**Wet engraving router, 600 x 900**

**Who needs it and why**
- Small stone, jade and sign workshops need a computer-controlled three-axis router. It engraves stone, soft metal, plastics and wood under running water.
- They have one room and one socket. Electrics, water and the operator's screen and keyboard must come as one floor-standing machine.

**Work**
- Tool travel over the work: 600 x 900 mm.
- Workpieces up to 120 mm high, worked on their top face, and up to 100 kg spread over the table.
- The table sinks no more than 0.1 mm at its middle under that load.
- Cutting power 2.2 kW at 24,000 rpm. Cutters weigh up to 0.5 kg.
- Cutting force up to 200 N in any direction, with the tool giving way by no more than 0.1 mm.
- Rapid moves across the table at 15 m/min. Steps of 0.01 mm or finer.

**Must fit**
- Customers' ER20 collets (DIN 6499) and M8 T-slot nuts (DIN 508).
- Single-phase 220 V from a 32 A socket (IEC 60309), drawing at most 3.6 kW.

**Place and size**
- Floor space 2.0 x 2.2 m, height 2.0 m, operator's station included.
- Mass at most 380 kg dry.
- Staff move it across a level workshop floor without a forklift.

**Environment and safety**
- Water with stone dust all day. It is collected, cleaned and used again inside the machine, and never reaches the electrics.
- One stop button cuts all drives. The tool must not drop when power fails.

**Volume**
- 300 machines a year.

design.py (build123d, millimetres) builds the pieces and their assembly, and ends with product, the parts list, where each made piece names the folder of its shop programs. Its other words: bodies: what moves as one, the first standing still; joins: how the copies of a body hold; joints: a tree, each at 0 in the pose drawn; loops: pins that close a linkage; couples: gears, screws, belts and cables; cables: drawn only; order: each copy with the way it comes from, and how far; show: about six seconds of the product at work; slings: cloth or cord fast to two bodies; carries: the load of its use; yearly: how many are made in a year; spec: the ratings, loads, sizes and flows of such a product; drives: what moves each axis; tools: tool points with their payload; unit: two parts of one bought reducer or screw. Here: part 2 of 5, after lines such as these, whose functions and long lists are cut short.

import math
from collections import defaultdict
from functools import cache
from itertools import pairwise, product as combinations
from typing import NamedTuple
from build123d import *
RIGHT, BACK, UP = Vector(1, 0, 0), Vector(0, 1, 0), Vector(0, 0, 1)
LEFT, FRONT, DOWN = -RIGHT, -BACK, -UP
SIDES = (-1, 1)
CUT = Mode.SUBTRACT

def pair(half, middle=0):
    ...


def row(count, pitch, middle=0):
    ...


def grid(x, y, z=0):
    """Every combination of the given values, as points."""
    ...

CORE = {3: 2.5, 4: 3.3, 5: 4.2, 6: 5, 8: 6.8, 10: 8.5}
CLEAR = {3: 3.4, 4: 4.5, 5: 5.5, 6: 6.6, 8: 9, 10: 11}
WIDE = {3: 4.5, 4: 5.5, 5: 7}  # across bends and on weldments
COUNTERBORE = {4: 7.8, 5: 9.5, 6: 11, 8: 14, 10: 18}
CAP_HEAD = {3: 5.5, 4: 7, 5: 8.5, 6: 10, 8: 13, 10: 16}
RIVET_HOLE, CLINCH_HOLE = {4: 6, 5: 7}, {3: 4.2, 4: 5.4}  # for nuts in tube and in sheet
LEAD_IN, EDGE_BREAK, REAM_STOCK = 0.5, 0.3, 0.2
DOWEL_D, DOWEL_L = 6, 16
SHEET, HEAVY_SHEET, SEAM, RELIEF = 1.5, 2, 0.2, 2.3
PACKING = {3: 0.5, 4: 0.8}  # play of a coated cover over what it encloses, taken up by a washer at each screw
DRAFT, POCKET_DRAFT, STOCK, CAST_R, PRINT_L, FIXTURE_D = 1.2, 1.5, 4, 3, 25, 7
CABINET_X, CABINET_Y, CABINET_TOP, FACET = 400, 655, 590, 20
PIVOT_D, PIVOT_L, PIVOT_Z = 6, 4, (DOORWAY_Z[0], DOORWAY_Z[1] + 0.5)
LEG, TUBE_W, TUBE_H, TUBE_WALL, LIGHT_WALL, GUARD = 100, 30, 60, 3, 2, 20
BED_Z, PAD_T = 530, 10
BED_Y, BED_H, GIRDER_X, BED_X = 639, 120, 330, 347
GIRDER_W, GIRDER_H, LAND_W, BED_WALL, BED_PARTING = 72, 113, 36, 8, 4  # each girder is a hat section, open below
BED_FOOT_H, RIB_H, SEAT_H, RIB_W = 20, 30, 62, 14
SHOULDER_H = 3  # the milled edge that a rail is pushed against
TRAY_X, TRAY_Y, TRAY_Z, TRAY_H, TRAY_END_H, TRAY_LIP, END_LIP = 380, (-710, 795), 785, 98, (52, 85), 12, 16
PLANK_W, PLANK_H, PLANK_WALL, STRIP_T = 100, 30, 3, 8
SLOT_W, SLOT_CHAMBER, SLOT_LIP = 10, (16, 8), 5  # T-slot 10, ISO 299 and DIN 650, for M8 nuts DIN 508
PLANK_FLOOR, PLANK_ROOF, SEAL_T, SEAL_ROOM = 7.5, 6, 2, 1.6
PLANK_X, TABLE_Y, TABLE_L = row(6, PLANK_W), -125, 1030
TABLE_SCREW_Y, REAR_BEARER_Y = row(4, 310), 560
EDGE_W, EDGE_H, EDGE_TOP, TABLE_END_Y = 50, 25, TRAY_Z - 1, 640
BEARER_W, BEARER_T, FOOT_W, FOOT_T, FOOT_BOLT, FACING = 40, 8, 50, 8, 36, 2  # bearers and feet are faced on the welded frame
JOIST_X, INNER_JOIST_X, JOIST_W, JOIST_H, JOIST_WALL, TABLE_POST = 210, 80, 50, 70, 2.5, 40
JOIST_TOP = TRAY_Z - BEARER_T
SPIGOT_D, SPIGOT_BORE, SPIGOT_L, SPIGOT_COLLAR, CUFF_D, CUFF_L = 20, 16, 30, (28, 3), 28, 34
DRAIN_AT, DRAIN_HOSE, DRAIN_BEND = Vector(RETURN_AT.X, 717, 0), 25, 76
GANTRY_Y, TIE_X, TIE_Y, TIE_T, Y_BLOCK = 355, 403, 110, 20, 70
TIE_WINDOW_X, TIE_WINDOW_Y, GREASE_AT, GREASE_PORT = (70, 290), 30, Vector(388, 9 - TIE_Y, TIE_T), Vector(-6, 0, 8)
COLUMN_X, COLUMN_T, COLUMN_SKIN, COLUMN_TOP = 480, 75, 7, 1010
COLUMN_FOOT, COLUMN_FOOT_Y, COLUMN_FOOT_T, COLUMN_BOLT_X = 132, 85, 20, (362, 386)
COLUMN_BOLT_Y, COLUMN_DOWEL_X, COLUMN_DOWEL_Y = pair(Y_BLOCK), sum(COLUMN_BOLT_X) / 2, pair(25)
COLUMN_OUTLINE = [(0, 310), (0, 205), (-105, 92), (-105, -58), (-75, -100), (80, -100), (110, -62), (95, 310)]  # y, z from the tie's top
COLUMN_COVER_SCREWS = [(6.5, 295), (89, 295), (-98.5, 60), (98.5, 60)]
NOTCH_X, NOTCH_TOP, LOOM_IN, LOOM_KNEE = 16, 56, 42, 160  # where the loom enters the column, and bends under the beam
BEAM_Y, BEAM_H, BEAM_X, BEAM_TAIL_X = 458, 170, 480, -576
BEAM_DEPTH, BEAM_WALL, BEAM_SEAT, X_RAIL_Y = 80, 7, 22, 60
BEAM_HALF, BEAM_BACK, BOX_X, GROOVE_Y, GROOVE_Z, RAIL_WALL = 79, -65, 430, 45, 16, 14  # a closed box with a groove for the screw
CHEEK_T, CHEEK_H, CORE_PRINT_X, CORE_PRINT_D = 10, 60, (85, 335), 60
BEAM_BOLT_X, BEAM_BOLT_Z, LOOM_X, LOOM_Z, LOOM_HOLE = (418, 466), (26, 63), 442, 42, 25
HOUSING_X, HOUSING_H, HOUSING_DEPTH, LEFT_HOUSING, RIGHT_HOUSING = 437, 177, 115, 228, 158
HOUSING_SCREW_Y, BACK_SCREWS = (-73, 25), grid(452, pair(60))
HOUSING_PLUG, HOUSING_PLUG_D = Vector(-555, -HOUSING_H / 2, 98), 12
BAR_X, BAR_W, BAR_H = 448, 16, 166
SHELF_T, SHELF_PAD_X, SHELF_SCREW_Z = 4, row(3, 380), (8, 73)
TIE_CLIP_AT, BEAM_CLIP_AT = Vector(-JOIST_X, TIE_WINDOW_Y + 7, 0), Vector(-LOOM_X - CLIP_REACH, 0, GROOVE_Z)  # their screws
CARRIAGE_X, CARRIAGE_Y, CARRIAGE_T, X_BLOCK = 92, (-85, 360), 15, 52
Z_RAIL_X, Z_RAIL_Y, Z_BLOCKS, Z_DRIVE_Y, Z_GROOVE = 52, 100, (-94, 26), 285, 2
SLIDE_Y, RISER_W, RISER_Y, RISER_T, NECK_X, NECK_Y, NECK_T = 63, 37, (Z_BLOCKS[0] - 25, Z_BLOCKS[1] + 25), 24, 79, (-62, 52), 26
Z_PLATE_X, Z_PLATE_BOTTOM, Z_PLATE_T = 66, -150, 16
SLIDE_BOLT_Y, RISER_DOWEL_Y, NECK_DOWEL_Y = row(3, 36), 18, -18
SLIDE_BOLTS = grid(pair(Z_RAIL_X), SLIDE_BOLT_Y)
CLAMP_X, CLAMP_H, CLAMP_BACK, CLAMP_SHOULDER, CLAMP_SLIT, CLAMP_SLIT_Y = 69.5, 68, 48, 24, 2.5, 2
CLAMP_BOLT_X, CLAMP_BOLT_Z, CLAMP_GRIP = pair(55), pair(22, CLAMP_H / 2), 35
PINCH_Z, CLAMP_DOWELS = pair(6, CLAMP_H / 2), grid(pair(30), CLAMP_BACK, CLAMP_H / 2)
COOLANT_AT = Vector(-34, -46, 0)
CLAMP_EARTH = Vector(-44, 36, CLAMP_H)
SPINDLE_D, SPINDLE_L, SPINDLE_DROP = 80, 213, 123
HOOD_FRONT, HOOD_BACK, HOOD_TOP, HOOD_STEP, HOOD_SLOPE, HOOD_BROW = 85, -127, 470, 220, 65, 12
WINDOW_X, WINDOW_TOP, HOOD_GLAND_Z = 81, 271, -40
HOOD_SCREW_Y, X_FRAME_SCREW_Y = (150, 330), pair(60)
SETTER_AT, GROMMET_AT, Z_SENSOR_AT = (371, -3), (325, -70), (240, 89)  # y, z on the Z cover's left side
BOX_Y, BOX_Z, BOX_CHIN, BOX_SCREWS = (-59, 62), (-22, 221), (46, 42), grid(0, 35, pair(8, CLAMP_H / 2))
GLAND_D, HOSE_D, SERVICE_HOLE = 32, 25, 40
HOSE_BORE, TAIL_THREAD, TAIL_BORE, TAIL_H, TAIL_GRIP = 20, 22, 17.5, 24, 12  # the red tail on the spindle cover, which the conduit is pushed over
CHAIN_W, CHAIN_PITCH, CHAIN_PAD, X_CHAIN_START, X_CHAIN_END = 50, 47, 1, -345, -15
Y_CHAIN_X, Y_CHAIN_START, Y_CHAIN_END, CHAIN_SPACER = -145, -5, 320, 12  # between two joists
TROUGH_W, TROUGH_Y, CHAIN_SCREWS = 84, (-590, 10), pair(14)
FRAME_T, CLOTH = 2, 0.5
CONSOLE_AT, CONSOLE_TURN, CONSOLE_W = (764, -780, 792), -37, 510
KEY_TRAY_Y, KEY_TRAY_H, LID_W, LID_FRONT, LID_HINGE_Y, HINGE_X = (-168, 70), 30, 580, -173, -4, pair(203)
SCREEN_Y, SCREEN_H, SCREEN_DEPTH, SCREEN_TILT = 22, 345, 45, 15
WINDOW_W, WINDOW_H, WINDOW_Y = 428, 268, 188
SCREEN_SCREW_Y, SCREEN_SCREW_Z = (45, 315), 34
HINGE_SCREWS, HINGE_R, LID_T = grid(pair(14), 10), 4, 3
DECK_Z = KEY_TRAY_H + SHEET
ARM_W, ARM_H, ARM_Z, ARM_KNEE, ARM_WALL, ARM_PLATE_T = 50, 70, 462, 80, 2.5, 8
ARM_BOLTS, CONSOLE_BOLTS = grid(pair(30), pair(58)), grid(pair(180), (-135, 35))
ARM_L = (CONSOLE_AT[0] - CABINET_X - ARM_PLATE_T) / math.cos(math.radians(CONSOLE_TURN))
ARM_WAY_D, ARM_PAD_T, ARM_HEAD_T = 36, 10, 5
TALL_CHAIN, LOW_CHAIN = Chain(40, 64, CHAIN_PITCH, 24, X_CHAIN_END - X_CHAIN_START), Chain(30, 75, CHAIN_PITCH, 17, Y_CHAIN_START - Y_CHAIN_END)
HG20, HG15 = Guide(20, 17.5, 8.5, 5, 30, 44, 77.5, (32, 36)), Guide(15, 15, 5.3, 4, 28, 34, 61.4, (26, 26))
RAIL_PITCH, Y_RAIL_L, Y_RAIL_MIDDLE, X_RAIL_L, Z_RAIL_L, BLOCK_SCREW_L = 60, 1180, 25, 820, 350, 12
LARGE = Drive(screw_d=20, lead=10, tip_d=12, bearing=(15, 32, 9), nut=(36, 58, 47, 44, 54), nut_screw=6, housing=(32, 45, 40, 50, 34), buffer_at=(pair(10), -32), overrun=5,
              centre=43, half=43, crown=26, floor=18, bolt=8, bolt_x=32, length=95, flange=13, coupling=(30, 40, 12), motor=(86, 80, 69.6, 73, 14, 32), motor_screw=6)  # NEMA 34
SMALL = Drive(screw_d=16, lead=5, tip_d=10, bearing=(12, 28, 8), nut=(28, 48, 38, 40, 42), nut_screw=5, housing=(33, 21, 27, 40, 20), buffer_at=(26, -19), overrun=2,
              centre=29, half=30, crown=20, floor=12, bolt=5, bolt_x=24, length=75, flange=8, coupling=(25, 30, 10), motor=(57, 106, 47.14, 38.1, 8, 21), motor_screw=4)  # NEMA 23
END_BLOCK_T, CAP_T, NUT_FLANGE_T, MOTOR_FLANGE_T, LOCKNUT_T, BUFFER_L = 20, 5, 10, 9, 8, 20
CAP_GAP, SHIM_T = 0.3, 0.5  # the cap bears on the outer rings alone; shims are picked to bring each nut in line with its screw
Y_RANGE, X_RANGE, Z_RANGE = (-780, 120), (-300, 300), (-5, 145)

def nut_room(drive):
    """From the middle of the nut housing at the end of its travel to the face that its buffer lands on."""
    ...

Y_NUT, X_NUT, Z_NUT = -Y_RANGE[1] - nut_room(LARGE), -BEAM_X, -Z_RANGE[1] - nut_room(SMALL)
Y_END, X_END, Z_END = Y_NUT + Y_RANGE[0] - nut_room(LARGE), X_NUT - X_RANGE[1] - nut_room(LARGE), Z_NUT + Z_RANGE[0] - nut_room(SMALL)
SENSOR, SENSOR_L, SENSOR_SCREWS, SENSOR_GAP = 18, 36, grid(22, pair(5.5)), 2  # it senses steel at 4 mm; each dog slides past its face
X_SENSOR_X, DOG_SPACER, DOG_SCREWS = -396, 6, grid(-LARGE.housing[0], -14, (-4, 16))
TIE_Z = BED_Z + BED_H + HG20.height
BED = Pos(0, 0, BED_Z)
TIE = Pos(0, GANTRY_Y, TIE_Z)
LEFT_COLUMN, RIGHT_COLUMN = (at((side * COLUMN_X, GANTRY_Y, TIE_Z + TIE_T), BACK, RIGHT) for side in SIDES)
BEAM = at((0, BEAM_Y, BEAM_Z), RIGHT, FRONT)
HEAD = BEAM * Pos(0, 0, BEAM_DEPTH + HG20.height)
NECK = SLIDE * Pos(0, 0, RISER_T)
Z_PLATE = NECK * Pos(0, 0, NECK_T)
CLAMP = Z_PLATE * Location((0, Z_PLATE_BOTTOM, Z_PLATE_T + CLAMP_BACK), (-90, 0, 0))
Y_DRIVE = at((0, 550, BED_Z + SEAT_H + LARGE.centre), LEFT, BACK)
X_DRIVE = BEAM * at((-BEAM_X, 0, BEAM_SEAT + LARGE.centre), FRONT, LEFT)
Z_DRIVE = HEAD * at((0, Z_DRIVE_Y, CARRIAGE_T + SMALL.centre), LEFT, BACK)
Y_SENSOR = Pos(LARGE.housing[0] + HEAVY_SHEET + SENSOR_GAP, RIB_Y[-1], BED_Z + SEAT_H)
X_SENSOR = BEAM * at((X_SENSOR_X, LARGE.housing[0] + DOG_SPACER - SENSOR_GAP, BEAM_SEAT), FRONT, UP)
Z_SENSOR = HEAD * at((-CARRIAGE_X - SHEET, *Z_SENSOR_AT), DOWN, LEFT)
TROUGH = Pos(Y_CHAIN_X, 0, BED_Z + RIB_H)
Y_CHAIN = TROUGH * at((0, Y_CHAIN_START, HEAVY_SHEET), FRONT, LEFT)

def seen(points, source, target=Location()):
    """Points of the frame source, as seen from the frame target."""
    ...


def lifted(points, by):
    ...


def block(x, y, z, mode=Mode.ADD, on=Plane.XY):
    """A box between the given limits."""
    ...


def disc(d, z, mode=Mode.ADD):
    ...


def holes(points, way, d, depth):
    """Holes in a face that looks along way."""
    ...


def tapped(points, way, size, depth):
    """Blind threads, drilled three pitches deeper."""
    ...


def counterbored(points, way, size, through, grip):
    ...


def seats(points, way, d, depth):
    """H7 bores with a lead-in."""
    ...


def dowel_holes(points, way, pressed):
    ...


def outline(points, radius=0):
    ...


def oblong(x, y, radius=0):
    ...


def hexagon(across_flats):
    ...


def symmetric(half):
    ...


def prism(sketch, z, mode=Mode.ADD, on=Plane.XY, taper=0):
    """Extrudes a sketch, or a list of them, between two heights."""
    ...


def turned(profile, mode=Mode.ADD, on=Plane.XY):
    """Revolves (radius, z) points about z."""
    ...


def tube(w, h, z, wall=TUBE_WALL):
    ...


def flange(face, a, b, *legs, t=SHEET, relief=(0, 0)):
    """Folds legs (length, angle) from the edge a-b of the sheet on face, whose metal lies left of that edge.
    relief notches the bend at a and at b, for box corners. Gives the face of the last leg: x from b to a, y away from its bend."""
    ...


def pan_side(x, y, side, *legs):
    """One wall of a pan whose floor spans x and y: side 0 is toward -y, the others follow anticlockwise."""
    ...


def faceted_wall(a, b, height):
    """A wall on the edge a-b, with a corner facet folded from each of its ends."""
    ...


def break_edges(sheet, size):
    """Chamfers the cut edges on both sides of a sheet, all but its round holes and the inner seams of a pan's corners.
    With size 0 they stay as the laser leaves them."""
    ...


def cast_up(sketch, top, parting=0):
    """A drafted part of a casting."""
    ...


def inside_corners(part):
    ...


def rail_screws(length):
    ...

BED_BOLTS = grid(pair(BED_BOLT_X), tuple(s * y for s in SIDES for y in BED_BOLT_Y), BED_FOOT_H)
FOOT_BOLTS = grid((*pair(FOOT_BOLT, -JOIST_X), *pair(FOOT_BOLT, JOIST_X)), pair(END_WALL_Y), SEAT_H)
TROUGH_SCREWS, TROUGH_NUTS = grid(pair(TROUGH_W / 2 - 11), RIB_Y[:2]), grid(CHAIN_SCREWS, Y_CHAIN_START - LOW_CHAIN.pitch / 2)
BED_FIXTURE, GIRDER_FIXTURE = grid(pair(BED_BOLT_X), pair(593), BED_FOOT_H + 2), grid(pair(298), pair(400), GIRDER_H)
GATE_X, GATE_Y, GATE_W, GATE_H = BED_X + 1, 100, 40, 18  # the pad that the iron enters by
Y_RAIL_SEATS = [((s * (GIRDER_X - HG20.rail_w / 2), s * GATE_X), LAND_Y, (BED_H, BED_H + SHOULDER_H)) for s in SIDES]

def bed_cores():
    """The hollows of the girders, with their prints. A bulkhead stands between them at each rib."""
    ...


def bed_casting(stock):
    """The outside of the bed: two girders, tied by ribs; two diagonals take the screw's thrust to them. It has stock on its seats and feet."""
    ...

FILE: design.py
@cache
def make_bed():
    end, cores = Y_DRIVE * Pos(0, 0, Y_END), bed_cores()
    with BuildPart() as bed:
        add(bed_casting(0))
        add(cores, mode=CUT)
        prism(oblong((BED_X - BED_WALL / 2, GATE_X + STOCK), pair(GATE_W / 2, GATE_Y)), (BED_PARTING, BED_PARTING + GATE_H), taper=3)
        split(bisect_by=Plane.YZ.offset(GATE_X), keep=Keep.BOTTOM)
        for seat in Y_RAIL_SEATS:
            block(*seat, CUT)
        holes(BED_FIXTURE, UP, FIXTURE_D, BED_FOOT_H + 2)
        holes(GIRDER_FIXTURE, UP, FIXTURE_D, BED_WALL)
        tapped(seen(grid(pair(GIRDER_X), rail_screws(Y_RAIL_L), BED_H), Pos(0, Y_RAIL_MIDDLE)), UP, 5, 9)
        counterbored(lifted(BED_BOLTS, 2), UP, 10, BED_FOOT_H + 2, BED_FOOT_H)
        tapped(FOOT_BOLTS, UP, 10, 20)
        tapped(seen(LARGE.bracket_bolts(-LARGE.centre), Y_DRIVE, BED) + seen(LARGE.end_bolts(-LARGE.centre), end, BED), UP, 8, 15)
        dowel_holes(seen(LARGE.bracket_dowels(), Y_DRIVE, BED) + seen(LARGE.end_dowels(), end, BED), UP, True)
        tapped(seen(TROUGH_SCREWS, TROUGH, BED), UP, 4, 8)
        tapped(seen(SENSOR_SCREWS, Y_SENSOR, BED), UP, 3, 8)
    return bed.part


@cache
def make_table_foot():
    with BuildPart() as foot:
        block(pair(FOOT_BOLT + 16), pair(FOOT_W / 2), (0, FOOT_T))
        holes(grid(pair(FOOT_BOLT), 0), DOWN, 12, FOOT_T)
    return foot.part


@cache
def make_table_post():
    with BuildPart() as post:
        tube(TABLE_POST, TABLE_POST, (0, JOIST_TOP - JOIST_H - BED_Z - SEAT_H - FOOT_T))
    return post.part


@cache
def make_table_joist():
    with BuildPart() as joist:
        tube(JOIST_W, JOIST_H, pair(TABLE_END_Y), JOIST_WALL)
    return joist.part


Y_FRAME_X, Y_FRAME_Z = (-66, -50), (40, 88)  # screws of the Y bellows frames, from the rail's seat
Y_FRAME_SCREW_X = tuple(s * (GIRDER_X + x) for s in SIDES for x in Y_FRAME_X)
Y_BELLOWS_X, Y_BELLOWS_Z = 32, (6, 102)  # half width, hem and top; their frames stand 1 proud and run clear of table edge and corner posts


@cache
def make_table_end():
    with BuildPart() as end:
        tube(TUBE_W, JOIST_H, pair(TRAY_X), LIGHT_WALL)
        holes(grid(-TUBE_W / 2, BED_Z + BED_H + Y_FRAME_Z[1] - JOIST_TOP + JOIST_H / 2, Y_FRAME_SCREW_X), LEFT, RIVET_HOLE[4], LIGHT_WALL)
    return end.part


@cache
def make_table_edge():
    with BuildPart() as edge:
        tube(EDGE_W, EDGE_H, pair(TABLE_END_Y), LIGHT_WALL)
    return edge.part


@cache
def make_table_bearer():
    with BuildPart() as bearer:
        block(pair(TRAY_X - EDGE_W), pair(BEARER_W / 2), (0, BEARER_T))
        holes(grid(PLANK_X, 0, BEARER_T), UP, 6, BEARER_T)
    return bearer.part


TABLE_SCREWS = seen(grid(PLANK_X, TABLE_SCREW_Y), Pos(0, TABLE_Y))


@cache
def make_coolant_tray(edge=EDGE_BREAK):
    """Floor and both sides in one channel, with no notch or seam."""
    with BuildPart() as tray:
        block(pair(TRAY_X), TRAY_Y, (0, SHEET))
        for s in SIDES:
            flange(Plane.XY, (s * TRAY_X, TRAY_Y[s < 0]), (s * TRAY_X, TRAY_Y[s > 0]), (TRAY_H, 90), (TRAY_LIP, 90))
        holes(TABLE_SCREWS, DOWN, 8, SHEET)
        holes([DRAIN_AT], DOWN, SPIGOT_BORE + 2, SHEET)
        break_edges(tray.part, edge)
    return tray.part


def tray_end(top, edge):
    """It fills the channel's section and is TIG welded all round; the tray then stands full of water for a leak test. z points into the tray."""
    x = TRAY_X - SHEET
    with BuildPart() as wall:
        block(pair(x), (SHEET, top), (0, SHEET))
        fillet(wall.edges().filter_by(Axis.Z).group_by(Axis.Y)[0], SHEET)
        flange(Plane.XY, (x, top), (-x, top), (END_LIP, 90))
        break_edges(wall.part, edge)
    return wall.part


@cache
def make_tray_front(edge=EDGE_BREAK):
    return tray_end(TRAY_END_H[0], edge)


@cache
def make_tray_back(edge=EDGE_BREAK):
    return tray_end(TRAY_END_H[1], edge)


@cache
def make_drain_spigot():
    """Takes a hose of 20 mm bore."""
    with BuildPart() as spigot:
        disc(SPIGOT_D, (-SPIGOT_L, 0))
        chamfer(spigot.edges().sort_by(Axis.Z)[0], 1)
        disc(SPIGOT_COLLAR[0], (-SPIGOT_COLLAR[1], 0))
        disc(SPIGOT_BORE, (-SPIGOT_L, 0), CUT)
    return spigot.part


def plank_section():
    """Outline and voids of the extrusion; two planks side by side make a T-slot. The seals lie in the channel underneath."""
    half, lip, web, w = PLANK_W / 2 - 0.25, (PLANK_W - SLOT_W) / 2, (PLANK_W - SLOT_CHAMBER[0]) / 2, PLANK_WALL
    top = PLANK_H - SLOT_LIP
    bottom = top - SLOT_CHAMBER[1]
    rim = symmetric([(10, SEAL_ROOM), (10, 0), (web, 0), (web, bottom - w), (half, bottom - w), (half, bottom), (web, bottom), (web, top), (lip, top), (lip, PLANK_H)])
    voids = (w - web, -10 - w, w, w), (-10, 10, PLANK_FLOOR, PLANK_ROOF), (10 + w, web - w, w, w)
    return rim, [[(a, floor), (b, floor), (b, PLANK_H - roof), (a, PLANK_H - roof)] for a, b, floor, roof in voids]


@cache
def make_table_plank():
    rim, voids = plank_section()
    with BuildPart() as plank:
        prism(outline(rim), pair(TABLE_L / 2))
        for void in voids:
            prism(outline(void), pair(TABLE_L / 2), CUT)
        holes(grid(0, PLANK_H, TABLE_SCREW_Y), BACK, 15, PLANK_ROOF)
        holes(grid(0, PLANK_FLOOR, TABLE_SCREW_Y), BACK, 7, PLANK_FLOOR)
    return plank.part


@cache
def make_table_strip():
    """A wearing face, skimmed by the machine itself. It is bonded to its plank, and covers the plank's screws."""
    with BuildPart() as strip:
        block(pair((PLANK_W - SLOT_W) / 2), (0, STRIP_T), pair(TABLE_L / 2))
    return strip.part


# ---------------------------------------------------------------- gantry

def block_screws(guide):
    """The threads in a block, which runs along y."""
    return grid(pair(guide.holes[0] / 2), pair(guide.holes[1] / 2))


TIE_BLOCK_SCREWS = [middle + p for middle in grid(pair(GIRDER_X), pair(Y_BLOCK)) for p in block_screws(HG20)]
Y_CHAIN_HEAD = LOW_CHAIN.places(Y_CHAIN)[-1] * Rot(180, 0, 0)
TIE_CHAIN_SCREWS = lifted(seen(LOW_CHAIN.end_screws(), Y_CHAIN_HEAD, TIE), -CHAIN_SPACER)
BLOCK_PIN = (HG20.block_w + DOWEL_D) / 2  # the blocks of the master rail are pushed against two pins
TIE_PINS = grid(BLOCK_PIN - GIRDER_X, pair(Y_BLOCK))
COLUMN_BOLTS, COLUMN_DOWELS = grid(tuple(s * x for s in SIDES for x in COLUMN_BOLT_X), COLUMN_BOLT_Y, TIE_T), grid(pair(COLUMN_DOWEL_X), COLUMN_DOWEL_Y, TIE_T)


@cache
def make_cross_tie():
    """Joins the columns under the table."""
    with BuildPart() as tie:
        block(pair(TIE_X), pair(TIE_Y), (0, TIE_T))
        for s in SIDES:
            prism(oblong([s * x for x in TIE_WINDOW_X], pair(TIE_WINDOW_Y), 25), (0, TIE_T), CUT)
            tapped(grid(Y_FRAME_SCREW_X, s * TIE_Y, Y_FRAME_Z[0] - HG20.height), BACK * s, 4, 11.5)
        counterbored(lifted(TIE_BLOCK_SCREWS, TIE_T), UP, 5, TIE_T, HG20.grip)
        holes(seen(LARGE.housing_screws(TIE_T), Y_DRIVE * Pos(0, 0, Y_NUT), TIE), UP, CLEAR[6], TIE_T)
        tapped(TIE_CHAIN_SCREWS, UP, 4, 11)
        tapped([GREASE_AT], UP, 6, 9)
        tapped([TIE_CLIP_AT], DOWN, 4, 8.5)
        dowel_holes(TIE_PINS, DOWN, True)
        holes(COLUMN_BOLTS, UP, 10, TIE_T)
        dowel_holes(COLUMN_DOWELS, UP, True)
    return tie.part


COLUMN_FACE, COLUMN_H, COLUMN_PARTING = COLUMN_T - SHEET, COLUMN_TOP - TIE_Z - TIE_T, 3
COLUMN_RIB = (-8, 28)
COLUMN_POCKETS = (
    [(12, 278), (12, 200), (-93, 87), (-93, COLUMN_RIB[1]), (94, COLUMN_RIB[1]), (84, 278)],
    [(-93, COLUMN_RIB[0]), (-93, -54), (-69, -88), (74, -88), (98, -58), (96, COLUMN_RIB[0])],
)


def column_casting():
    """The left column, hollow from its inner side, with stock on head and foot: x to the rear, y up, z inward."""
    profile = outline([(y, z + STOCK * (z == COLUMN_H)) for y, z in COLUMN_OUTLINE], 4)
    with BuildPart() as casting:
        cast_up(profile, COLUMN_FACE, COLUMN_PARTING)
        prism(profile, (COLUMN_PARTING, 0), taper=40)
        cast_up(oblong(pair(COLUMN_FOOT_Y), (-STOCK, COLUMN_FOOT_T + 3), 4), COLUMN_FOOT, COLUMN_FACE - 1)
        for pocket in COLUMN_POCKETS:
            prism(outline(pocket, 10), (COLUMN_FACE, COLUMN_SKIN), CUT, taper=POCKET_DRAFT)
        fillet(inside_corners(casting.part), CAST_R)
    return casting.part


COLUMN_SOLE = pair(COLUMN_FOOT_Y + CAST_R), (-STOCK - CAST_R, 0), (COLUMN_FACE + 0.5, COLUMN_FOOT)
COLUMN_INSTEP = pair(COLUMN_FOOT_Y), (COLUMN_FOOT_T, COLUMN_FOOT_T + STOCK), (COLUMN_X - COLUMN_BOLT_X[1] - COUNTERBORE[10] / 2, COLUMN_FOOT)  # under the bolts' heads


@cache
def make_left_column():
    with BuildPart() as column:
        add(column_casting())
        split(bisect_by=Plane.XZ.offset(-COLUMN_H))
        block(*COLUMN_SOLE, CUT)
        block(*COLUMN_INSTEP, CUT)
        holes(grid(COLUMN_BOLT_Y, COLUMN_FOOT_T, tuple(COLUMN_X - x for x in COLUMN_BOLT_X)), BACK, CLEAR[10], COLUMN_FOOT_T)
        dowel_holes(grid(COLUMN_DOWEL_Y, 0, COLUMN_X - COLUMN_DOWEL_X), FRONT, False)
        under_beam = lambda xs, zs: seen(grid(tuple(-x for x in xs), -BEAM_H / 2, zs), BEAM, LEFT_COLUMN)
        tapped(under_beam(BEAM_BOLT_X, BEAM_BOLT_Z), BACK, 10, 19)
        dowel_holes(under_beam(BEAM_BOLT_X[:1], LOOM_Z), BACK, True)
        holes(under_beam([LOOM_X], LOOM_Z), BACK, LOOM_HOLE, 40)
        tapped([(*p, COLUMN_FACE) for p in COLUMN_COVER_SCREWS], UP, 4, 8)
    return column.part


@cache
def make_right_column():
    with BuildPart() as column:
        add(make_left_column())
        mirror(about=Plane.XY, mode=Mode.REPLACE)
    return column.part


@cache
def make_column_cover(edge=EDGE_BREAK):
    with BuildPart() as cover:
        prism(outline([(2, 308), (2, 204), (-103, 91), (-103, 26), (-NOTCH_X, 26), (-NOTCH_X, NOTCH_TOP), (NOTCH_X, NOTCH_TOP), (NOTCH_X, 26), (104, 26), (93, 308)], 3), (0, SHEET))
        holes(COLUMN_COVER_SCREWS, DOWN, CLEAR[4], SHEET)
        break_edges(cover.part, edge)
    return cover.part


BEAM_BOLTS = grid(tuple(s * x for s in SIDES for x in BEAM_BOLT_X), -BEAM_H / 2, BEAM_BOLT_Z)
BEAM_DOWELS = grid(pair(BEAM_BOLT_X[0]), -BEAM_H / 2, LOOM_Z)
BEAM_GRIP, X_STOP = 24, X_RANGE[0] - nut_room(LARGE)
BAR_SCREWS = grid(0, pair(X_RAIL_Y))
BEAM_FIXTURE, CORE_PRINTS = grid(pair(450), pair(25)), grid(tuple(s * x for s in SIDES for x in CORE_PRINT_X), 0, BEAM_BACK)
BEAM_SEATS = [((BEAM_TAIL_X, 3 - BEAM_X), pair(LARGE.half + 1)), (pair(14, END_BLOCK_T / 2 - X_STOP), pair(LARGE.half + 1))]  # motor bracket and end support
SWITCH_SEAT, SEAT_STOCK = (pair(11, X_SENSOR_X), (-2, 36)), (BEAM_SEAT, BEAM_SEAT + STOCK + CAST_R)
X_RAIL_SEAT = pair(BEAM_X), pair(X_RAIL_Y + HG20.rail_w / 2), (BEAM_DEPTH, BEAM_DEPTH + SHOULDER_H)
BAR_SEATS = [((s * (HOUSING_X - 1), s * BEAM_X), pair(BEAM_H / 2), X_RAIL_SEAT[2]) for s in SIDES]
BEAM_FEET = [(s * (COLUMN_X - COLUMN_T - 3), s * BEAM_X) for s in SIDES]


def beam_core(side):
    """The hollow of one half of the beam, with its two prints. It reaches forward under both rails."""
    outer = lambda z: BEAM_HALF - BEAM_WALL - abs(z) * math.tan(math.radians(POCKET_DRAFT))
    inner = lambda z: GROOVE_Y + BEAM_WALL + (z - GROOVE_Z) * math.tan(math.radians(POCKET_DRAFT))
    back, floor, front, end = BEAM_BACK + BEAM_WALL, GROOVE_Z - BEAM_WALL, BEAM_DEPTH - RAIL_WALL, BOX_X - BEAM_WALL
    section = outline(symmetric([(outer(back), back), (outer(0), 0), (outer(front), front), (inner(front), front), (inner(floor), floor)]))
    with BuildPart() as core:
        prism(section, (side * BEAM_WALL / 2, side * end), on=Plane.YZ)
        block((side * BEAM_FEET[1][0], side * end), pair(BEAM_HALF), (floor, front), CUT)
        fillet([edge for edge in core.edges() if abs(edge.center().Z) > 1], CAST_R)
        for p in CORE_PRINTS[:2] if side < 0 else CORE_PRINTS[2:]:
            with Locations(p):
                Cone(CORE_PRINT_D / 2 - 2, CORE_PRINT_D / 2, 2 * PRINT_L)
    return core.part


def beam_casting(stock):
    """The outside of the beam, with stock on its seats: x along it, y up, z forward. Two cheeks tie the motor's seat to the box."""
    pad, front = BEAM_H / 2 + STOCK, BEAM_DEPTH + SHOULDER_H + stock
    with BuildPart() as casting:
        cast_up(oblong(pair(BEAM_X), pair(BEAM_HALF), 4), front)
        cast_up([*(oblong(x, (-pad, -X_RAIL_Y), 4) for x in BEAM_FEET), *(oblong(pair(12, x), (X_RAIL_Y, pad), 4) for x in SHELF_PAD_X)], front)
        cast_up(oblong((BEAM_TAIL_X, -BOX_X), pair(GROOVE_Y + CHEEK_T), 4), CHEEK_H)
        flare = (front - GROOVE_Z) * math.tan(math.radians(POCKET_DRAFT))
        prism(outline(symmetric([(GROOVE_Y, GROOVE_Z), (GROOVE_Y + flare, front)])), (BEAM_TAIL_X, BEAM_X), CUT, Plane.YZ)
        cast_up([*(oblong(x, pair(GROOVE_Y + 2)) for x, _ in BEAM_SEATS), oblong(*SWITCH_SEAT, 2 * CAST_R)], BEAM_SEAT + STOCK)
        cast_up(oblong((X_STOP - 16, X_STOP + 0.6), (-X_RAIL_Y, 18), CAST_R), BEAM_SEAT + 21)  # the buffer lands here
        fillet(inside_corners(casting.part), CAST_R)
        prism(oblong(pair(BOX_X), pair(BEAM_HALF), 2 * CAST_R), (0, BEAM_BACK), taper=DRAFT)
        fillet(casting.edges().group_by(Axis.Z)[0], CAST_R)
    return casting.part


@cache
def make_beam():
    end, cores = X_DRIVE * Pos(0, 0, X_END), [beam_core(s) for s in SIDES]
    with BuildPart() as beam:
        add(beam_casting(0))
        add(cores, mode=CUT)
        block((BEAM_TAIL_X - 1, BEAM_X + 1), pair(BEAM_H / 2), (BEAM_BACK - 1, 2 * BEAM_DEPTH), Mode.INTERSECT)
        for seat in (X_RAIL_SEAT, *BAR_SEATS, *((x, y, SEAT_STOCK) for x, y in (*BEAM_SEATS, SWITCH_SEAT))):
            block(*seat, CUT)
        holes(BEAM_FIXTURE, DOWN, FIXTURE_D, GROOVE_Z)
        tapped(grid((*rail_screws(X_RAIL_L), *pair(BAR_X)), pair(X_RAIL_Y), BEAM_DEPTH), UP, 5, 9)
        tapped(seen(LARGE.bracket_bolts(-LARGE.centre), X_DRIVE, BEAM) + seen(LARGE.end_bolts(-LARGE.centre), end, BEAM), UP, 8, 14)
        dowel_holes(seen(LARGE.bracket_dowels(), X_DRIVE, BEAM) + seen(LARGE.end_dowels(), end, BEAM), UP, True)
        tapped(seen(SENSOR_SCREWS, X_SENSOR, BEAM), UP, 3, 8)
        counterbored([p + BACK * BEAM_H for p in BEAM_BOLTS], BACK, 10, BEAM_H, BEAM_GRIP)  # the key passes through from the top
        dowel_holes(BEAM_DOWELS, FRONT, False)
        holes([(-LOOM_X, BEAM_H / 2, LOOM_Z)], BACK, LOOM_HOLE, BEAM_H)
        tapped([BEAM_CLIP_AT], UP, 4, 8.5)
        tapped(grid(SHELF_PAD_X, BEAM_H / 2, SHELF_SCREW_Z), BACK, 4, 8)
        tapped([(s * p.X, p.Y, 0) for s in SIDES for p in BACK_SCREWS], DOWN, 4, 8)
    return beam.part


@cache
def make_chain_shelf(edge=EDGE_BREAK):
    with BuildPart() as shelf:
        prism(oblong(pair(HOUSING_X - 1), (0, BEAM_DEPTH + HG20.height - 2), 2), (0, SHELF_T))
        prism(oblong(pair(34, -LOOM_X), pair(15, LOOM_Z), 10), (0, SHELF_T), CUT)
        holes(grid(SHELF_PAD_X, SHELF_SCREW_Z), DOWN, CLEAR[4], SHELF_T)
        holes(seen(grid(TALL_CHAIN.pitch / 2, CHAIN_SCREWS), Pos(X_CHAIN_START, LOOM_Z)), DOWN, 4, SHELF_T)
        break_edges(shelf.part, edge)
    return shelf.part


@cache
def make_chain_trough(edge=EDGE_BREAK):
    with BuildPart() as trough:
        block(pair(TROUGH_W / 2), TROUGH_Y, (0, HEAVY_SHEET))
        for s in SIDES:
            flange(Plane.XY, (s * TROUGH_W / 2, TROUGH_Y[s < 0]), (s * TROUGH_W / 2, TROUGH_Y[s > 0]), (22, 90), t=HEAVY_SHEET)
        holes(TROUGH_SCREWS, DOWN, CLEAR[4], HEAVY_SHEET)
        holes(TROUGH_NUTS, DOWN, CLINCH_HOLE[4], HEAVY_SHEET)
        break_edges(trough.part, edge)
    return trough.part


BAR_T = HOUSING_DEPTH - SHEET - PACKING[4] - BEAM_DEPTH


@cache
def make_end_bar():
    """Bridges the beam's groove, and takes the bellows' outer end and the housing's screws."""
    with BuildPart() as bar:
        block(pair(BAR_W / 2), pair(BAR_H / 2), (0, BAR_T))
        counterbored(lifted(BAR_SCREWS, BAR_T), UP, 5, BAR_T, 23)
        tapped(grid(0, HOUSING_SCREW_Y, BAR_T), UP, 4, 8)
    return bar.part


def housing_outline(length, inset=0):
    x, y, facet = length - inset, HOUSING_H / 2 - inset, FACET - inset / 2
    return outline([(0, -y), (x - facet, -y), (x, facet - y), (x, y - facet), (x - facet, y), (0, y)])


def end_housing(length):
    """Adds a cap for the beam's end: x outward, y up, z to the rear."""
    y, flat = HOUSING_H / 2, length - FACET
    prism(housing_outline(length), (0, SHEET))
    flange(Plane.XY, (flat, y), (0, y), (HOUSING_DEPTH, 90), relief=(RELIEF, 0))
    flange(Plane.XY, (COLUMN_X - HOUSING_X + 4, -y), (flat, -y), (HOUSING_DEPTH, 90), relief=(RELIEF, RELIEF))
    faceted_wall((length, FACET - y), (length, y - FACET), HOUSING_DEPTH)
    holes(grid(BAR_X - HOUSING_X, HOUSING_SCREW_Y), DOWN, WIDE[4], SHEET)


@cache
def make_left_housing(edge=EDGE_BREAK):
    with BuildPart() as housing:
        end_housing(LEFT_HOUSING)
        prism(oblong((-20, LOOM_X - HOUSING_X + 15), pair(15, HOUSING_DEPTH - LOOM_Z), 10), (-HOUSING_H, 0), CUT, Plane.XZ)
        holes([(-HOUSING_PLUG.X - HOUSING_X, HOUSING_PLUG.Y, HOUSING_DEPTH - HOUSING_PLUG.Z)], FRONT, HOUSING_PLUG_D, SHEET)
        break_edges(housing.part, edge)
    return housing.part


@cache
def make_right_housing():
    with BuildPart() as housing:
        end_housing(RIGHT_HOUSING)
        mirror(about=Plane.YZ, mode=Mode.REPLACE)
    return housing.part


def housing_back(length):
    """Adds the plate that closes an end housing."""
    prism(housing_outline(length), (0, SHEET))
    holes([p + LEFT * HOUSING_X for p in BACK_SCREWS], DOWN, WIDE[4], SHEET)


@cache
def make_left_housing_back(edge=EDGE_BREAK):
    with BuildPart() as back:
        housing_back(LEFT_HOUSING)
        prism([oblong(pair(2.5, x), pair(40), 2) for x in row(6, 12, 175)], (0, SHEET), CUT)  # vents
        break_edges(back.part, edge)
    return back.part


@cache
def make_right_housing_back():
    with BuildPart() as back:
        housing_back(RIGHT_HOUSING)
    return back.part


# ---------------------------------------------------------------- screw drives

def motor_bracket(d):
    """Fixed bearing housing and motor flange in one."""
    with BuildPart() as bracket:
        block(pair(d.half), (-d.centre, d.floor - d.centre), (CAP_GAP, d.length))
        block(pair(d.half), (-d.centre, d.crown), (CAP_GAP, d.wall))
        block(pair(d.half), pair(d.centre), (d.window[1], d.length))
        seats([(0, 0, CAP_GAP)], DOWN, d.bearing[1], 2 * d.bearing[2] - CAP_GAP)
        disc(d.bearing[1] - 4, (0, d.wall), CUT)
        seats([(0, 0, d.length)], UP, d.motor[3], 3)
        disc(d.coupling[0] + 5, (d.window[1], d.length), CUT)
        tapped(d.cap_screws(CAP_GAP), DOWN, 4, 9)
        holes(d.motor_screws(d.length), UP, d.motor_screw, d.flange)
        holes(d.bracket_bolts(d.floor - d.centre), BACK, CLEAR[d.bolt], d.floor)
        dowel_holes(d.bracket_dowels(), FRONT, False)
    return bracket.part


def end_block(d):
    """Its bearing can follow the screw as it warms."""
    with BuildPart() as end:
        block(pair(d.half), (-d.centre, d.floor - d.centre), (-END_BLOCK_T, 0))
        block(pair(d.bearing[1] / 2 + 4), (-d.centre, d.crown), (-END_BLOCK_T, 0))
        seats([(0, 0, 0)], UP, d.bearing[1], d.bearing[2] + 2)
        disc(d.bearing[1] - 4, (-END_BLOCK_T, 0), CUT)
        holes(d.end_bolts(d.floor - d.centre), BACK, CLEAR[d.bolt], d.floor)
        dowel_holes(d.end_dowels(), FRONT, False)
    return end.part


def nut_housing(d):
    half, above, below, length, _ = d.housing
    with BuildPart() as housing:
        block(pair(half), (-below, above - SHIM_T), pair(length / 2))
        seats([(0, 0, -length / 2)], DOWN, d.nut[0], length)
        tapped(d.nut_screws(-length / 2), DOWN, d.nut_screw, 12)
        tapped(d.housing_screws(-SHIM_T), BACK, 6, 15)
        if d is LARGE:
            tapped(DOG_SCREWS, LEFT, 4, 9.5)
        for s in SIDES:
            tapped(d.buffers(s), UP * s, 4, 9)
    return housing.part


def bearing_cap(d, shape):
    with BuildPart() as cap:
        prism(shape, (-CAP_T, 0))
        disc(d.bearing[1] - 5, (-CAP_T, 0), CUT)
        holes(d.cap_screws(0), UP, CLEAR[4], CAP_T)
    return cap.part


@cache
def make_motor_bracket():
    return motor_bracket(LARGE)


@cache
def make_z_motor_bracket():
    return motor_bracket(SMALL)


@cache
def make_end_support():
    return end_block(LARGE)


@cache
def make_z_end_support():
    return end_block(SMALL)


@cache
def make_nut_housing():
    return nut_housing(LARGE)


@cache
def make_z_nut_housing():
    return nut_housing(SMALL)


@cache
def make_bearing_cap():
    return bearing_cap(LARGE, oblong(pair(23), pair(23), 5))


@cache
def make_z_bearing_cap():
    """Its wings carry the top of the upper bellows."""
    return bearing_cap(SMALL, outline(symmetric([(18.5, -20), (18.5, 3), (WINDOW_X + 1, 3), (WINDOW_X + 1, 37)]), 3))


def home_dog(*nose):
    """A steel flag on the side of the aluminium nut housing, for the home switch."""
    side, half = -LARGE.housing[0], LARGE.housing[3] / 2
    with BuildPart() as dog:
        prism(outline([(-40, -half), (-7, -half), (-7, half), *nose], 2), (side - HEAVY_SHEET, side), on=Plane.YZ)
        holes(DOG_SCREWS, RIGHT, CLEAR[4], HEAVY_SHEET)
    return dog.part

@cache
def make_x_dog():
    return home_dog((-24, 105), (-40, 105))


@cache
def make_y_dog():
    return home_dog((-40, LARGE.housing[3] / 2))


def bearing_spacer(d):
    bore, outside, length = d.spacer
    with BuildPart() as spacer:
        disc(outside, (0, length))
        disc(bore, (0, length), CUT)
        chamfer(spacer.edges().filter_by(GeomType.CIRCLE), EDGE_BREAK)
    return spacer.part


@cache
def make_bearing_spacer():
    return bearing_spacer(LARGE)


@cache
def make_z_bearing_spacer():
    return bearing_spacer(SMALL)


# ---------------------------------------------------------------- head

CARRIAGE_BLOCK_SCREWS = [middle + p.rotate(Axis.Z, 90) for middle in grid(pair(X_BLOCK), pair(X_RAIL_Y)) for p in block_screws(HG20)]
CHAIN_DECK_Y = BEAM_H / 2 + SHELF_T + 2 * TALL_CHAIN.radius
CHAIN_BRACKET_T, CHAIN_BRACKET_SCREWS = 4, grid(pair(20), CHAIN_DECK_Y + 28)
Z_FOOT_SCREWS, Z_FRAME_SCREWS = grid(pair(52), CARRIAGE_T / 2), grid(pair(40), 20.5)
RISER_SCREWS = [middle + p for middle in grid(0, Z_BLOCKS) for p in block_screws(HG15)]
CARRIAGE_PINS, CARRIAGE_EDGES = grid(pair(X_BLOCK), BLOCK_PIN - X_RAIL_Y), (-CARRIAGE_X, CARRIAGE_X - PACKING[4])
Z_RAIL_SEATS = [((s * (Z_RAIL_X - HG15.rail_w / 2), s * (Z_RAIL_X + HG15.rail_w / 2 + 2)), CARRIAGE_Y, (CARRIAGE_T - Z_GROOVE, CARRIAGE_T)) for s in SIDES]
Z_NUT_SCREWS = seen(SMALL.housing_screws(), Z_DRIVE * Pos(0, 0, Z_NUT), NECK)


@cache
def make_carriage_plate():
    """Rides on the X blocks and carries the whole Z axis, each rail against the inner wall of its groove."""
    t, end = CARRIAGE_T, Z_DRIVE * Pos(0, 0, Z_END)
    with BuildPart() as plate:
        block(CARRIAGE_EDGES, CARRIAGE_Y, (0, t))
        for seat in Z_RAIL_SEATS:
            block(*seat, CUT)
        dowel_holes(CARRIAGE_PINS, DOWN, True)
        counterbored(lifted(CARRIAGE_BLOCK_SCREWS, t), UP, 5, t, HG20.grip)
        counterbored(seen(LARGE.housing_screws(t), X_DRIVE * Pos(0, 0, X_NUT), HEAD), UP, 6, t, 8)
        holes(seen(grid(pair(Z_RAIL_X), rail_screws(Z_RAIL_L), t), Pos(0, Z_RAIL_Y)) + lifted(CHAIN_BRACKET_SCREWS, t), UP, 4, t)
        holes(seen(SMALL.bracket_bolts(-SMALL.centre), Z_DRIVE, HEAD) + seen(SMALL.end_bolts(-SMALL.centre), end, HEAD), UP, 5, t)
        dowel_holes(seen(SMALL.bracket_dowels(), Z_DRIVE, HEAD) + seen(SMALL.end_dowels(), end, HEAD), UP, True)
        for s, x in zip(SIDES, CARRIAGE_EDGES):
            tapped(grid(x, (*X_FRAME_SCREW_Y, *HOOD_SCREW_Y), t / 2), RIGHT * s, 4, 10)
        tapped([(p.X, CARRIAGE_Y[0], p.Y) for p in Z_FOOT_SCREWS], FRONT, 4, 8)
    return plate.part


@cache
def make_z_riser():
    with BuildPart() as riser:
        block(pair(RISER_W / 2), RISER_Y, (0, RISER_T))
        counterbored(lifted(RISER_SCREWS, RISER_T), UP, 4, RISER_T, HG15.grip)
        holes(grid(0, SLIDE_BOLT_Y, RISER_T), UP, 8, RISER_T)
        dowel_holes(grid(0, RISER_DOWEL_Y, RISER_T), UP, True)
    return riser.part


@cache
def make_z_neck():
    """It fills the width of the Z cover's window, and stands out as a small step on each side of the spindle cover."""
    with BuildPart() as neck:
        block(pair(NECK_X), NECK_Y, (0, NECK_T))
        holes(lifted(SLIDE_BOLTS, NECK_T), UP, CLEAR[8], NECK_T)
        holes(lifted(Z_NUT_SCREWS, NECK_T), UP, CLEAR[6], NECK_T)
        dowel_holes(grid(pair(Z_RAIL_X), RISER_DOWEL_Y), DOWN, False)
        dowel_holes(grid(pair(Z_RAIL_X), NECK_DOWEL_Y, NECK_T), UP, True)
        for s, y in zip(SIDES, NECK_Y):
            tapped([(p.X, y, p.Y) for p in Z_FRAME_SCREWS], BACK * s, 3, 7)
    return neck.part


@cache
def make_z_plate():
    with BuildPart() as plate:
        block(pair(Z_PLATE_X), (Z_PLATE_BOTTOM, NECK_Y[1]), (0, Z_PLATE_T))
        holes(lifted(SLIDE_BOLTS, Z_PLATE_T), UP, CLEAR[8], Z_PLATE_T)
        holes(lifted(Z_NUT_SCREWS, Z_PLATE_T), UP, CLEAR[6], Z_PLATE_T)
        dowel_holes(grid(pair(Z_RAIL_X), NECK_DOWEL_Y), DOWN, False)
        dowel_holes(seen(CLAMP_DOWELS, CLAMP, Z_PLATE), UP, True)
        holes(seen(grid(CLAMP_BOLT_X, CLAMP_BACK, CLAMP_BOLT_Z), CLAMP, Z_PLATE), UP, 8, Z_PLATE_T)
        tapped(Z_DOG_SCREWS, LEFT, 4, 9)
    return plate.part


Z_DOG_L, Z_DOG_Y, Z_DOG_T = 43, (20, 50), 10
Z_DOG_SCREWS = grid(-Z_PLATE_X, pair(10, sum(Z_DOG_Y) / 2), Z_DOG_T / 2)


@cache
def make_z_dog():
    """Trips the Z home switch at the top of the travel."""
    with BuildPart() as dog:
        block((-Z_PLATE_X - Z_DOG_L, -Z_PLATE_X), Z_DOG_Y, (0, Z_DOG_T))
        holes(Z_DOG_SCREWS, RIGHT, CLEAR[4], Z_DOG_L)
    return dog.part


def clamp_section():
    return symmetric([(41, -56), (47, -50), (47, -CLAMP_SHOULDER), (CLAMP_X, -CLAMP_SHOULDER), (CLAMP_X, CLAMP_BACK)])


@cache
def make_spindle_clamp():
    """Four screws behind the slit and two pins hold it to the Z plate. Two M6 screws across the slit, at 6 N m, draw it shut on the
    spindle's jacket. Coolant passes through its front corner."""
    with BuildPart() as clamp:
        prism(outline(clamp_section()), (0, CLAMP_H))
        seats([(0, 0, CLAMP_H)], UP, SPINDLE_D, CLAMP_H)
        block((0, CLAMP_X), (CLAMP_SLIT_Y, CLAMP_SLIT_Y + CLAMP_SLIT), (0, CLAMP_H), CUT)
        counterbored(grid(CLAMP_BOLT_X, -CLAMP_SHOULDER, CLAMP_BOLT_Z), FRONT, 8, CLAMP_BACK + CLAMP_SHOULDER, CLAMP_GRIP)
        holes(grid(CLAMP_BOLT_X[1], -CLAMP_SHOULDER, PINCH_Z), FRONT, CLEAR[6], CLAMP_SHOULDER + CLAMP_SLIT_Y)
        tapped(grid(CLAMP_BOLT_X[1], CLAMP_SLIT_Y + CLAMP_SLIT, PINCH_Z), FRONT, 6, 14)
        dowel_holes(CLAMP_DOWELS, BACK, False)
        holes([COOLANT_AT], DOWN, CORE[10], CLAMP_H)
        holes([COOLANT_AT], DOWN, 10, 11)
        holes(lifted([COOLANT_AT], CLAMP_H), UP, 10, 11)
        tapped([CLAMP_EARTH], UP, 4, 8)
        for s in SIDES:
            tapped([p + RIGHT * s * CLAMP_X for p in BOX_SCREWS], RIGHT * s, 4, 8)
    return clamp.part


@cache
def make_spindle_cover(edge=EDGE_BREAK):
    """Its cheeks reach back over the Z plate to the neck's two steps: x across, y up, z from its face to the rear."""
    x, y, depth = pair(CLAMP_X + SHEET), (BOX_Z[0] + BOX_CHIN[1], BOX_Z[1]), BOX_Y[1] - BOX_Y[0]
    dog_y, dog_z = [y - Z_PLATE_BOTTOM + s for s, y in zip(SIDES, Z_DOG_Y)], CLAMP_BACK + Z_PLATE_T - Z_DOG_T - BOX_Y[0] - 1
    with BuildPart() as cover:
        block((0, x[1]), y, (0, SHEET))
        flange(Plane.XY, (x[1], y[0]), (x[1], y[1] - SHEET - SEAM), (depth, 90), relief=(0, RELIEF))
        prism(outline([(y[0], 4), (BOX_Z[0], BOX_CHIN[0]), (BOX_Z[0], depth), (y[0], depth)]), (CLAMP_X, x[1]), on=Plane.YZ)
        holes([(x[1], p.Z, p.Y - BOX_Y[0]) for p in BOX_SCREWS], RIGHT, WIDE[4], SHEET)
        mirror(about=Plane.YZ)
        pan_side(x, y, 2, (depth, 90))
        holes([(0, y[1], -BOX_Y[0])], BACK, TAIL_THREAD + 0.4, SHEET)
        prism(oblong(dog_y, (dog_z, 2 * depth), 1), (CLAMP_X, x[1]), CUT, Plane.YZ)  # the Z dog passes here
        break_edges(cover.part, edge)
    return cover.part


@cache
def make_z_cover_front(edge=EDGE_BREAK):
    """Face, brow, top and slope in one strip: x across, y up, z to the rear."""
    x, brow = CARRIAGE_X, HOOD_TOP - HOOD_BROW
    with BuildPart() as front:
        block(pair(x), (CARRIAGE_Y[0], brow), (0, SHEET))
        prism(oblong(pair(WINDOW_X), (CARRIAGE_Y[0] - 10, WINDOW_TOP), 2), (0, SHEET), CUT)
        flange(Plane.XY, (x, brow), (-x, brow), (HOOD_BROW * math.sqrt(2), 45), (HOOD_FRONT - HOOD_BACK - HOOD_BROW - HOOD_SLOPE, 45), (HOOD_SLOPE * math.sqrt(2), 45), (15, 45))
        holes([(0, HOOD_TOP, HOOD_FRONT - HOOD_GLAND_Z)], BACK, GLAND_D + 0.4, SHEET)
        break_edges(front.part, edge)
    return front.part


@cache
def make_z_cover_back():
    with BuildPart() as back:
        block(pair(CARRIAGE_X), (HOOD_STEP, HOOD_TOP - HOOD_SLOPE - 15), (0, SHEET))
        prism([oblong(pair(55), pair(2.5, y), 2) for y in row(6, 14, 330)], (0, SHEET), CUT)
    return back.part


def hood_side():
    """Adds a side of the Z cover, in the head's y and z."""
    prism(outline([(CARRIAGE_Y[0], 0), (HOOD_STEP, 0), (HOOD_STEP, HOOD_BACK), (HOOD_TOP - HOOD_SLOPE, HOOD_BACK), (HOOD_TOP, HOOD_BACK + HOOD_SLOPE),
                   (HOOD_TOP, HOOD_FRONT - HOOD_BROW), (HOOD_TOP - HOOD_BROW, HOOD_FRONT), (CARRIAGE_Y[0], HOOD_FRONT)], 2 * SHEET), (0, SHEET), on=Plane.YZ)
    holes(grid(0, (*X_FRAME_SCREW_Y, *HOOD_SCREW_Y), CARRIAGE_T / 2), LEFT, WIDE[4], SHEET)


@cache
def make_z_cover_left(edge=EDGE_BREAK):
    with BuildPart() as side:
        hood_side()
        holes([(0, *GROMMET_AT)], LEFT, 16, SHEET)
        holes(seen(SENSOR_SCREWS, Z_SENSOR, HEAD * Pos(-CARRIAGE_X - SHEET, 0, 0)), LEFT, CLINCH_HOLE[3], SHEET)
        break_edges(side.part, edge)
    return side.part


Z_COUPLING_AT = seen([(0, 0, SMALL.coupling_z)], Z_DRIVE, HEAD)


@cache
def make_z_cover_right(edge=EDGE_BREAK):
    with BuildPart() as side:
        hood_side()
        holes(Z_COUPLING_AT, LEFT, SERVICE_HOLE, SHEET)  # for a key to the coupling
        prism(oblong((HOOD_STEP - 10, CHAIN_DECK_Y + TALL_CHAIN.height + 6), pair(CHAIN_W / 2 + 5, LOOM_Z - BEAM_DEPTH - HG20.height), 3), (0, SHEET), CUT, Plane.YZ)
        break_edges(side.part, edge)
    return side.part


@cache
def make_chain_bracket():
    """Takes the moving end of the X chain; x across, y up from its deck, z to the rear."""
    t, middle = CHAIN_BRACKET_T, BEAM_DEPTH + HG20.height - LOOM_Z
    with BuildPart() as bracket:
        block(pair(36), (-t, 40), (0, t))
        flange(Plane.XY, (-36, -t), (36, -t), (middle + CHAIN_W / 2 + 3, 90), t=t)
        holes([p + FRONT * CHAIN_DECK_Y for p in CHAIN_BRACKET_SCREWS], DOWN, CLEAR[4], t)
        holes(lifted(grid(-X_CHAIN_END - TALL_CHAIN.pitch / 2, 0, CHAIN_SCREWS), middle), BACK, 4, t)
    return bracket.part


@cache
def make_z_foot():
    """Closes the head from below, and carries the lower bellows."""
    with BuildPart() as foot:
        prism(oblong(pair(CARRIAGE_X - 1), (0, HOOD_FRONT - 5), 2), (0, FRAME_T))
        holes(Z_FOOT_SCREWS, DOWN, CLEAR[4], FRAME_T)
    return foot.part


@cache
def make_z_bellows_frame():
    with BuildPart() as frame:
        prism(outline(symmetric([(WINDOW_X + 1, 0.5), (WINDOW_X + 1, 15), (NECK_X, 15), (NECK_X, NECK_T - 0.5)]), 1), pair(FRAME_T / 2))
        holes(lifted(Z_FRAME_SCREWS, FRAME_T / 2), UP, CLEAR[3], FRAME_T)
    return frame.part


@cache
def make_x_bellows_frame():
    with BuildPart() as frame:
        prism(oblong(pair(82), (SHOULDER_H + 1 - HG20.height, CARRIAGE_T), 2), pair(FRAME_T / 2), on=Plane.YZ)
        prism(oblong(pair(72), (-50, -2), 2), pair(FRAME_T / 2), CUT, Plane.YZ)
        holes(grid(FRAME_T / 2, X_FRAME_SCREW_Y, CARRIAGE_T / 2), RIGHT, CLEAR[4], FRAME_T)
    return frame.part


@cache
def make_y_bellows_frame():
    """x outward from the rail, y up from its seat."""
    with BuildPart() as frame:
        prism(oblong((Y_FRAME_X[0] - 8, Y_BELLOWS_X + 1), (Y_BELLOWS_Z[0] - 1, Y_BELLOWS_Z[1] + 1), 2), pair(FRAME_T / 2))
        prism(oblong(pair(13), (-10, HG20.height), 2), pair(FRAME_T / 2), CUT)
        holes(grid(Y_FRAME_X, Y_FRAME_Z, FRAME_T / 2), UP, CLEAR[4], FRAME_T)
    return frame.part


# ---------------------------------------------------------------- console

def arm_tube(length, start, end):
    """A length of the arm along z. Each end is cut through the axis at (mitre, bevel) degrees."""
    with BuildPart() as arm:
        tube(ARM_H, ARM_W, (-ARM_H, length + ARM_H), ARM_WALL)
        for z, (mitre, bevel), keep in ((0, start, Keep.TOP), (length, end, Keep.BOTTOM)):
            split(bisect_by=Plane((0, 0, z), z_dir=(-math.tan(math.radians(mitre)), -math.tan(math.radians(bevel)), 1)), keep=keep)
    return arm.part


ARM_BEAM_CUTS = ARM_L - ARM_KNEE, (0, CONSOLE_TURN), (22.5, 0)
ARM_KNEE_CUTS = ARM_KNEE * math.sqrt(2), (-22.5, 0), (22.5, 0)
ARM_UPRIGHT_CUTS = CONSOLE_AT[2] - ARM_HEAD_T - ARM_Z - ARM_KNEE, (-22.5, 0), (0, 0)


@cache
def make_arm_beam():
    return arm_tube(*ARM_BEAM_CUTS)


@cache
def make_arm_knee():
    return arm_tube(*ARM_KNEE_CUTS)


@cache
def make_arm_upright():
    return arm_tube(*ARM_UPRIGHT_CUTS)


@cache
def make_arm_flange():
    with BuildPart() as plate:
        prism(oblong(pair(45), pair(72), 6), (0, ARM_PLATE_T))
        holes(ARM_BOLTS, DOWN, CLEAR[8], ARM_PLATE_T)
        disc(ARM_WAY_D, (0, ARM_PLATE_T), CUT)
    return plate.part


@cache
def make_arm_head(edge=EDGE_BREAK):
    with BuildPart() as plate:
        prism(oblong(pair(200), (-155, 55), 10), (-ARM_HEAD_T, 0))
        holes(CONSOLE_BOLTS, UP, WIDE[5], ARM_HEAD_T)
        disc(ARM_WAY_D, (-ARM_HEAD_T, 0), CUT)
        break_edges(plate.part, edge)
    return plate.part


@cache
def make_keyboard_tray(edge=EDGE_BREAK):
    x = pair(CONSOLE_W / 2)
    with BuildPart() as tray:
        block(x, KEY_TRAY_Y, (0, SHEET))
        for side in range(4):
            pan_side(x, KEY_TRAY_Y, side, (KEY_TRAY_H, 90))
        block(x, (KEY_TRAY_Y[0], LID_HINGE_Y), (DECK_Z - LID_T, KEY_TRAY_H), CUT)
        holes(CONSOLE_BOLTS, DOWN, 5, SHEET)
        disc(ARM_WAY_D + 4, (0, SHEET), CUT)
        break_edges(tray.part, edge)
    return tray.part


@cache
def make_keyboard_lid(edge=EDGE_BREAK):
    with BuildPart() as lid:
        prism(oblong(pair(LID_W / 2), (LID_FRONT - LID_HINGE_Y, -1), 4), (0, LID_T))
        holes([(x + p.X, -p.Y, 0) for x in HINGE_X for p in HINGE_SCREWS], DOWN, 3, LID_T)
        break_edges(lid.part, edge)
    return lid.part


@cache
def make_screen_housing(edge=EDGE_BREAK):
    """x across, y up its face, z to the rear. The sill at its foot is welded to the keyboard tray."""
    x, y, sill = pair(CONSOLE_W / 2), (0, SCREEN_H), SCREEN_Y - LID_HINGE_Y
    with BuildPart() as housing:
        block(x, y, (0, SHEET))
        for side in (1, 2, 3):
            pan_side(x, y, side, (SCREEN_DEPTH, 90))
        rise = SCREEN_DEPTH * math.tan(math.radians(SCREEN_TILT)) - SHEET
        prism(outline([(-SHEET, 0), (rise, SCREEN_DEPTH), (-SHEET, SCREEN_DEPTH)]), x, CUT, Plane.YZ)
        foot = flange(Plane.XY, (x[0], 0), (x[1], 0), (sill - 1, SCREEN_TILT - 90), relief=(4, 4))
        holes([foot.from_local_coords((x[1] + h + p.X, sill - p.Y)) for h in HINGE_X for p in HINGE_SCREWS], -foot.z_dir, CLINCH_HOLE[3], SHEET)
        prism(oblong(pair(WINDOW_W / 2), pair(WINDOW_H / 2, WINDOW_Y), 2), (0, SHEET), CUT)
        prism(oblong((-WINDOW_W / 2, -72), (31, 40), 4), (0, SHEET), CUT)  # for the monitor's keys
        prism([oblong(pair(3, vent), (9, 26), 2.5) for vent in row(13, 20, 180)], x, CUT, Plane.YZ)
        holes(grid(x[1], SCREEN_SCREW_Y, SCREEN_SCREW_Z), RIGHT, WIDE[3], CONSOLE_W)
        break_edges(housing.part, edge)
    return housing.part


VESA = grid(pair(50), pair(50))  # VESA 100
SCREEN_EARTH = Vector(-52, 70, 0)


@cache
def make_screen_back(edge=EDGE_BREAK):
    x, y = CONSOLE_W / 2 - SHEET - PACKING[3], (13, SCREEN_H - SHEET - 0.5)
    with BuildPart() as back:
        block(pair(x), y, (0, SHEET))
        for s in SIDES:
            flange(Plane.XY, (s * x, y[s < 0]), (s * x, y[s > 0]), (18, 90))
        holes(grid(x, SCREEN_SCREW_Y, SCREEN_DEPTH - SCREEN_SCREW_Z), RIGHT, CLINCH_HOLE[3], 2 * x)
        holes([p + BACK * WINDOW_Y for p in VESA], DOWN, CLEAR[4], SHEET)
        holes([SCREEN_EARTH], DOWN, 4, SHEET)
        break_edges(back.part, edge)
    return back.part


# ---------------------------------------------------------------- bought parts

@cache
def make_screw(head, size, length):
    r, top = (CAP_HEAD[size] / 2, size) if head == "Cap" else (0.95 * size, 0.55 * size)
    crown = [(r, top)] if head == "Cap" else [(r, 0.15 * top), (0.8 * r, 0.6 * top), (0.4 * r, top)]
    with BuildPart() as screw:
        turned([(0, -length), (size / 2, -length), (size / 2, 0), (r, 0), *crown, (0, top)])
        prism(hexagon(size * (0.8 if head == "Cap" else 0.6)), (top / 2, top), CUT)
    return screw.part


@cache
def make_nut(size, across_flats, height):
    with BuildPart() as nut:
        prism(hexagon(across_flats), (0, height))
        disc(size, (0, height), CUT)
    return nut.part


@cache
def make_ring(bore, outside, height):
    with BuildPart() as ring:
        turned([(bore / 2, 0), (outside / 2, 0), (outside / 2, height), (bore / 2, height)])
    return ring.part


@cache
def make_rivet_nut(size):
    """As set: its head lies flush, and its collar is upset behind the wall."""
    r, back = RIVET_HOLE[size] / 2, -LIGHT_WALL
    with BuildPart() as nut:
        turned([(size / 2, 0), (r, 0), (r, back), (r + 1.2, back), (r + 1.2, back - 1.2), (r, back - 1.2), (r, -size - 4.5), (size / 2, -size - 4.5)])
    return nut.part


@cache
def make_clinch_nut(size, outside, height):
    shank = CLINCH_HOLE[size] / 2
    with BuildPart() as nut:
        turned([(size / 2, -0.9), (shank, -0.9), (shank, 0), (outside / 2, 0), (outside / 2, height), (size / 2, height)])
    return nut.part


@cache
def make_shoulder_screw():
    r = PIVOT_D / 2 - 0.01
    with BuildPart() as screw:
        turned([(0, -PIVOT_L - 8), (2.5, -PIVOT_L - 8), (2.5, -PIVOT_L), (r, -PIVOT_L), (r, 0), (5, 0), (5, 4.5), (0, 4.5)])
        prism(hexagon(3), (2, 4.5), CUT)
    return screw.part


@cache
def make_sealing_screw():
    with BuildPart() as screw:
        add(Pos(0, 0, 1.5) * make_screw("Cap", 6, 20))
        disc(13, (0, 1.5))
    return screw.part
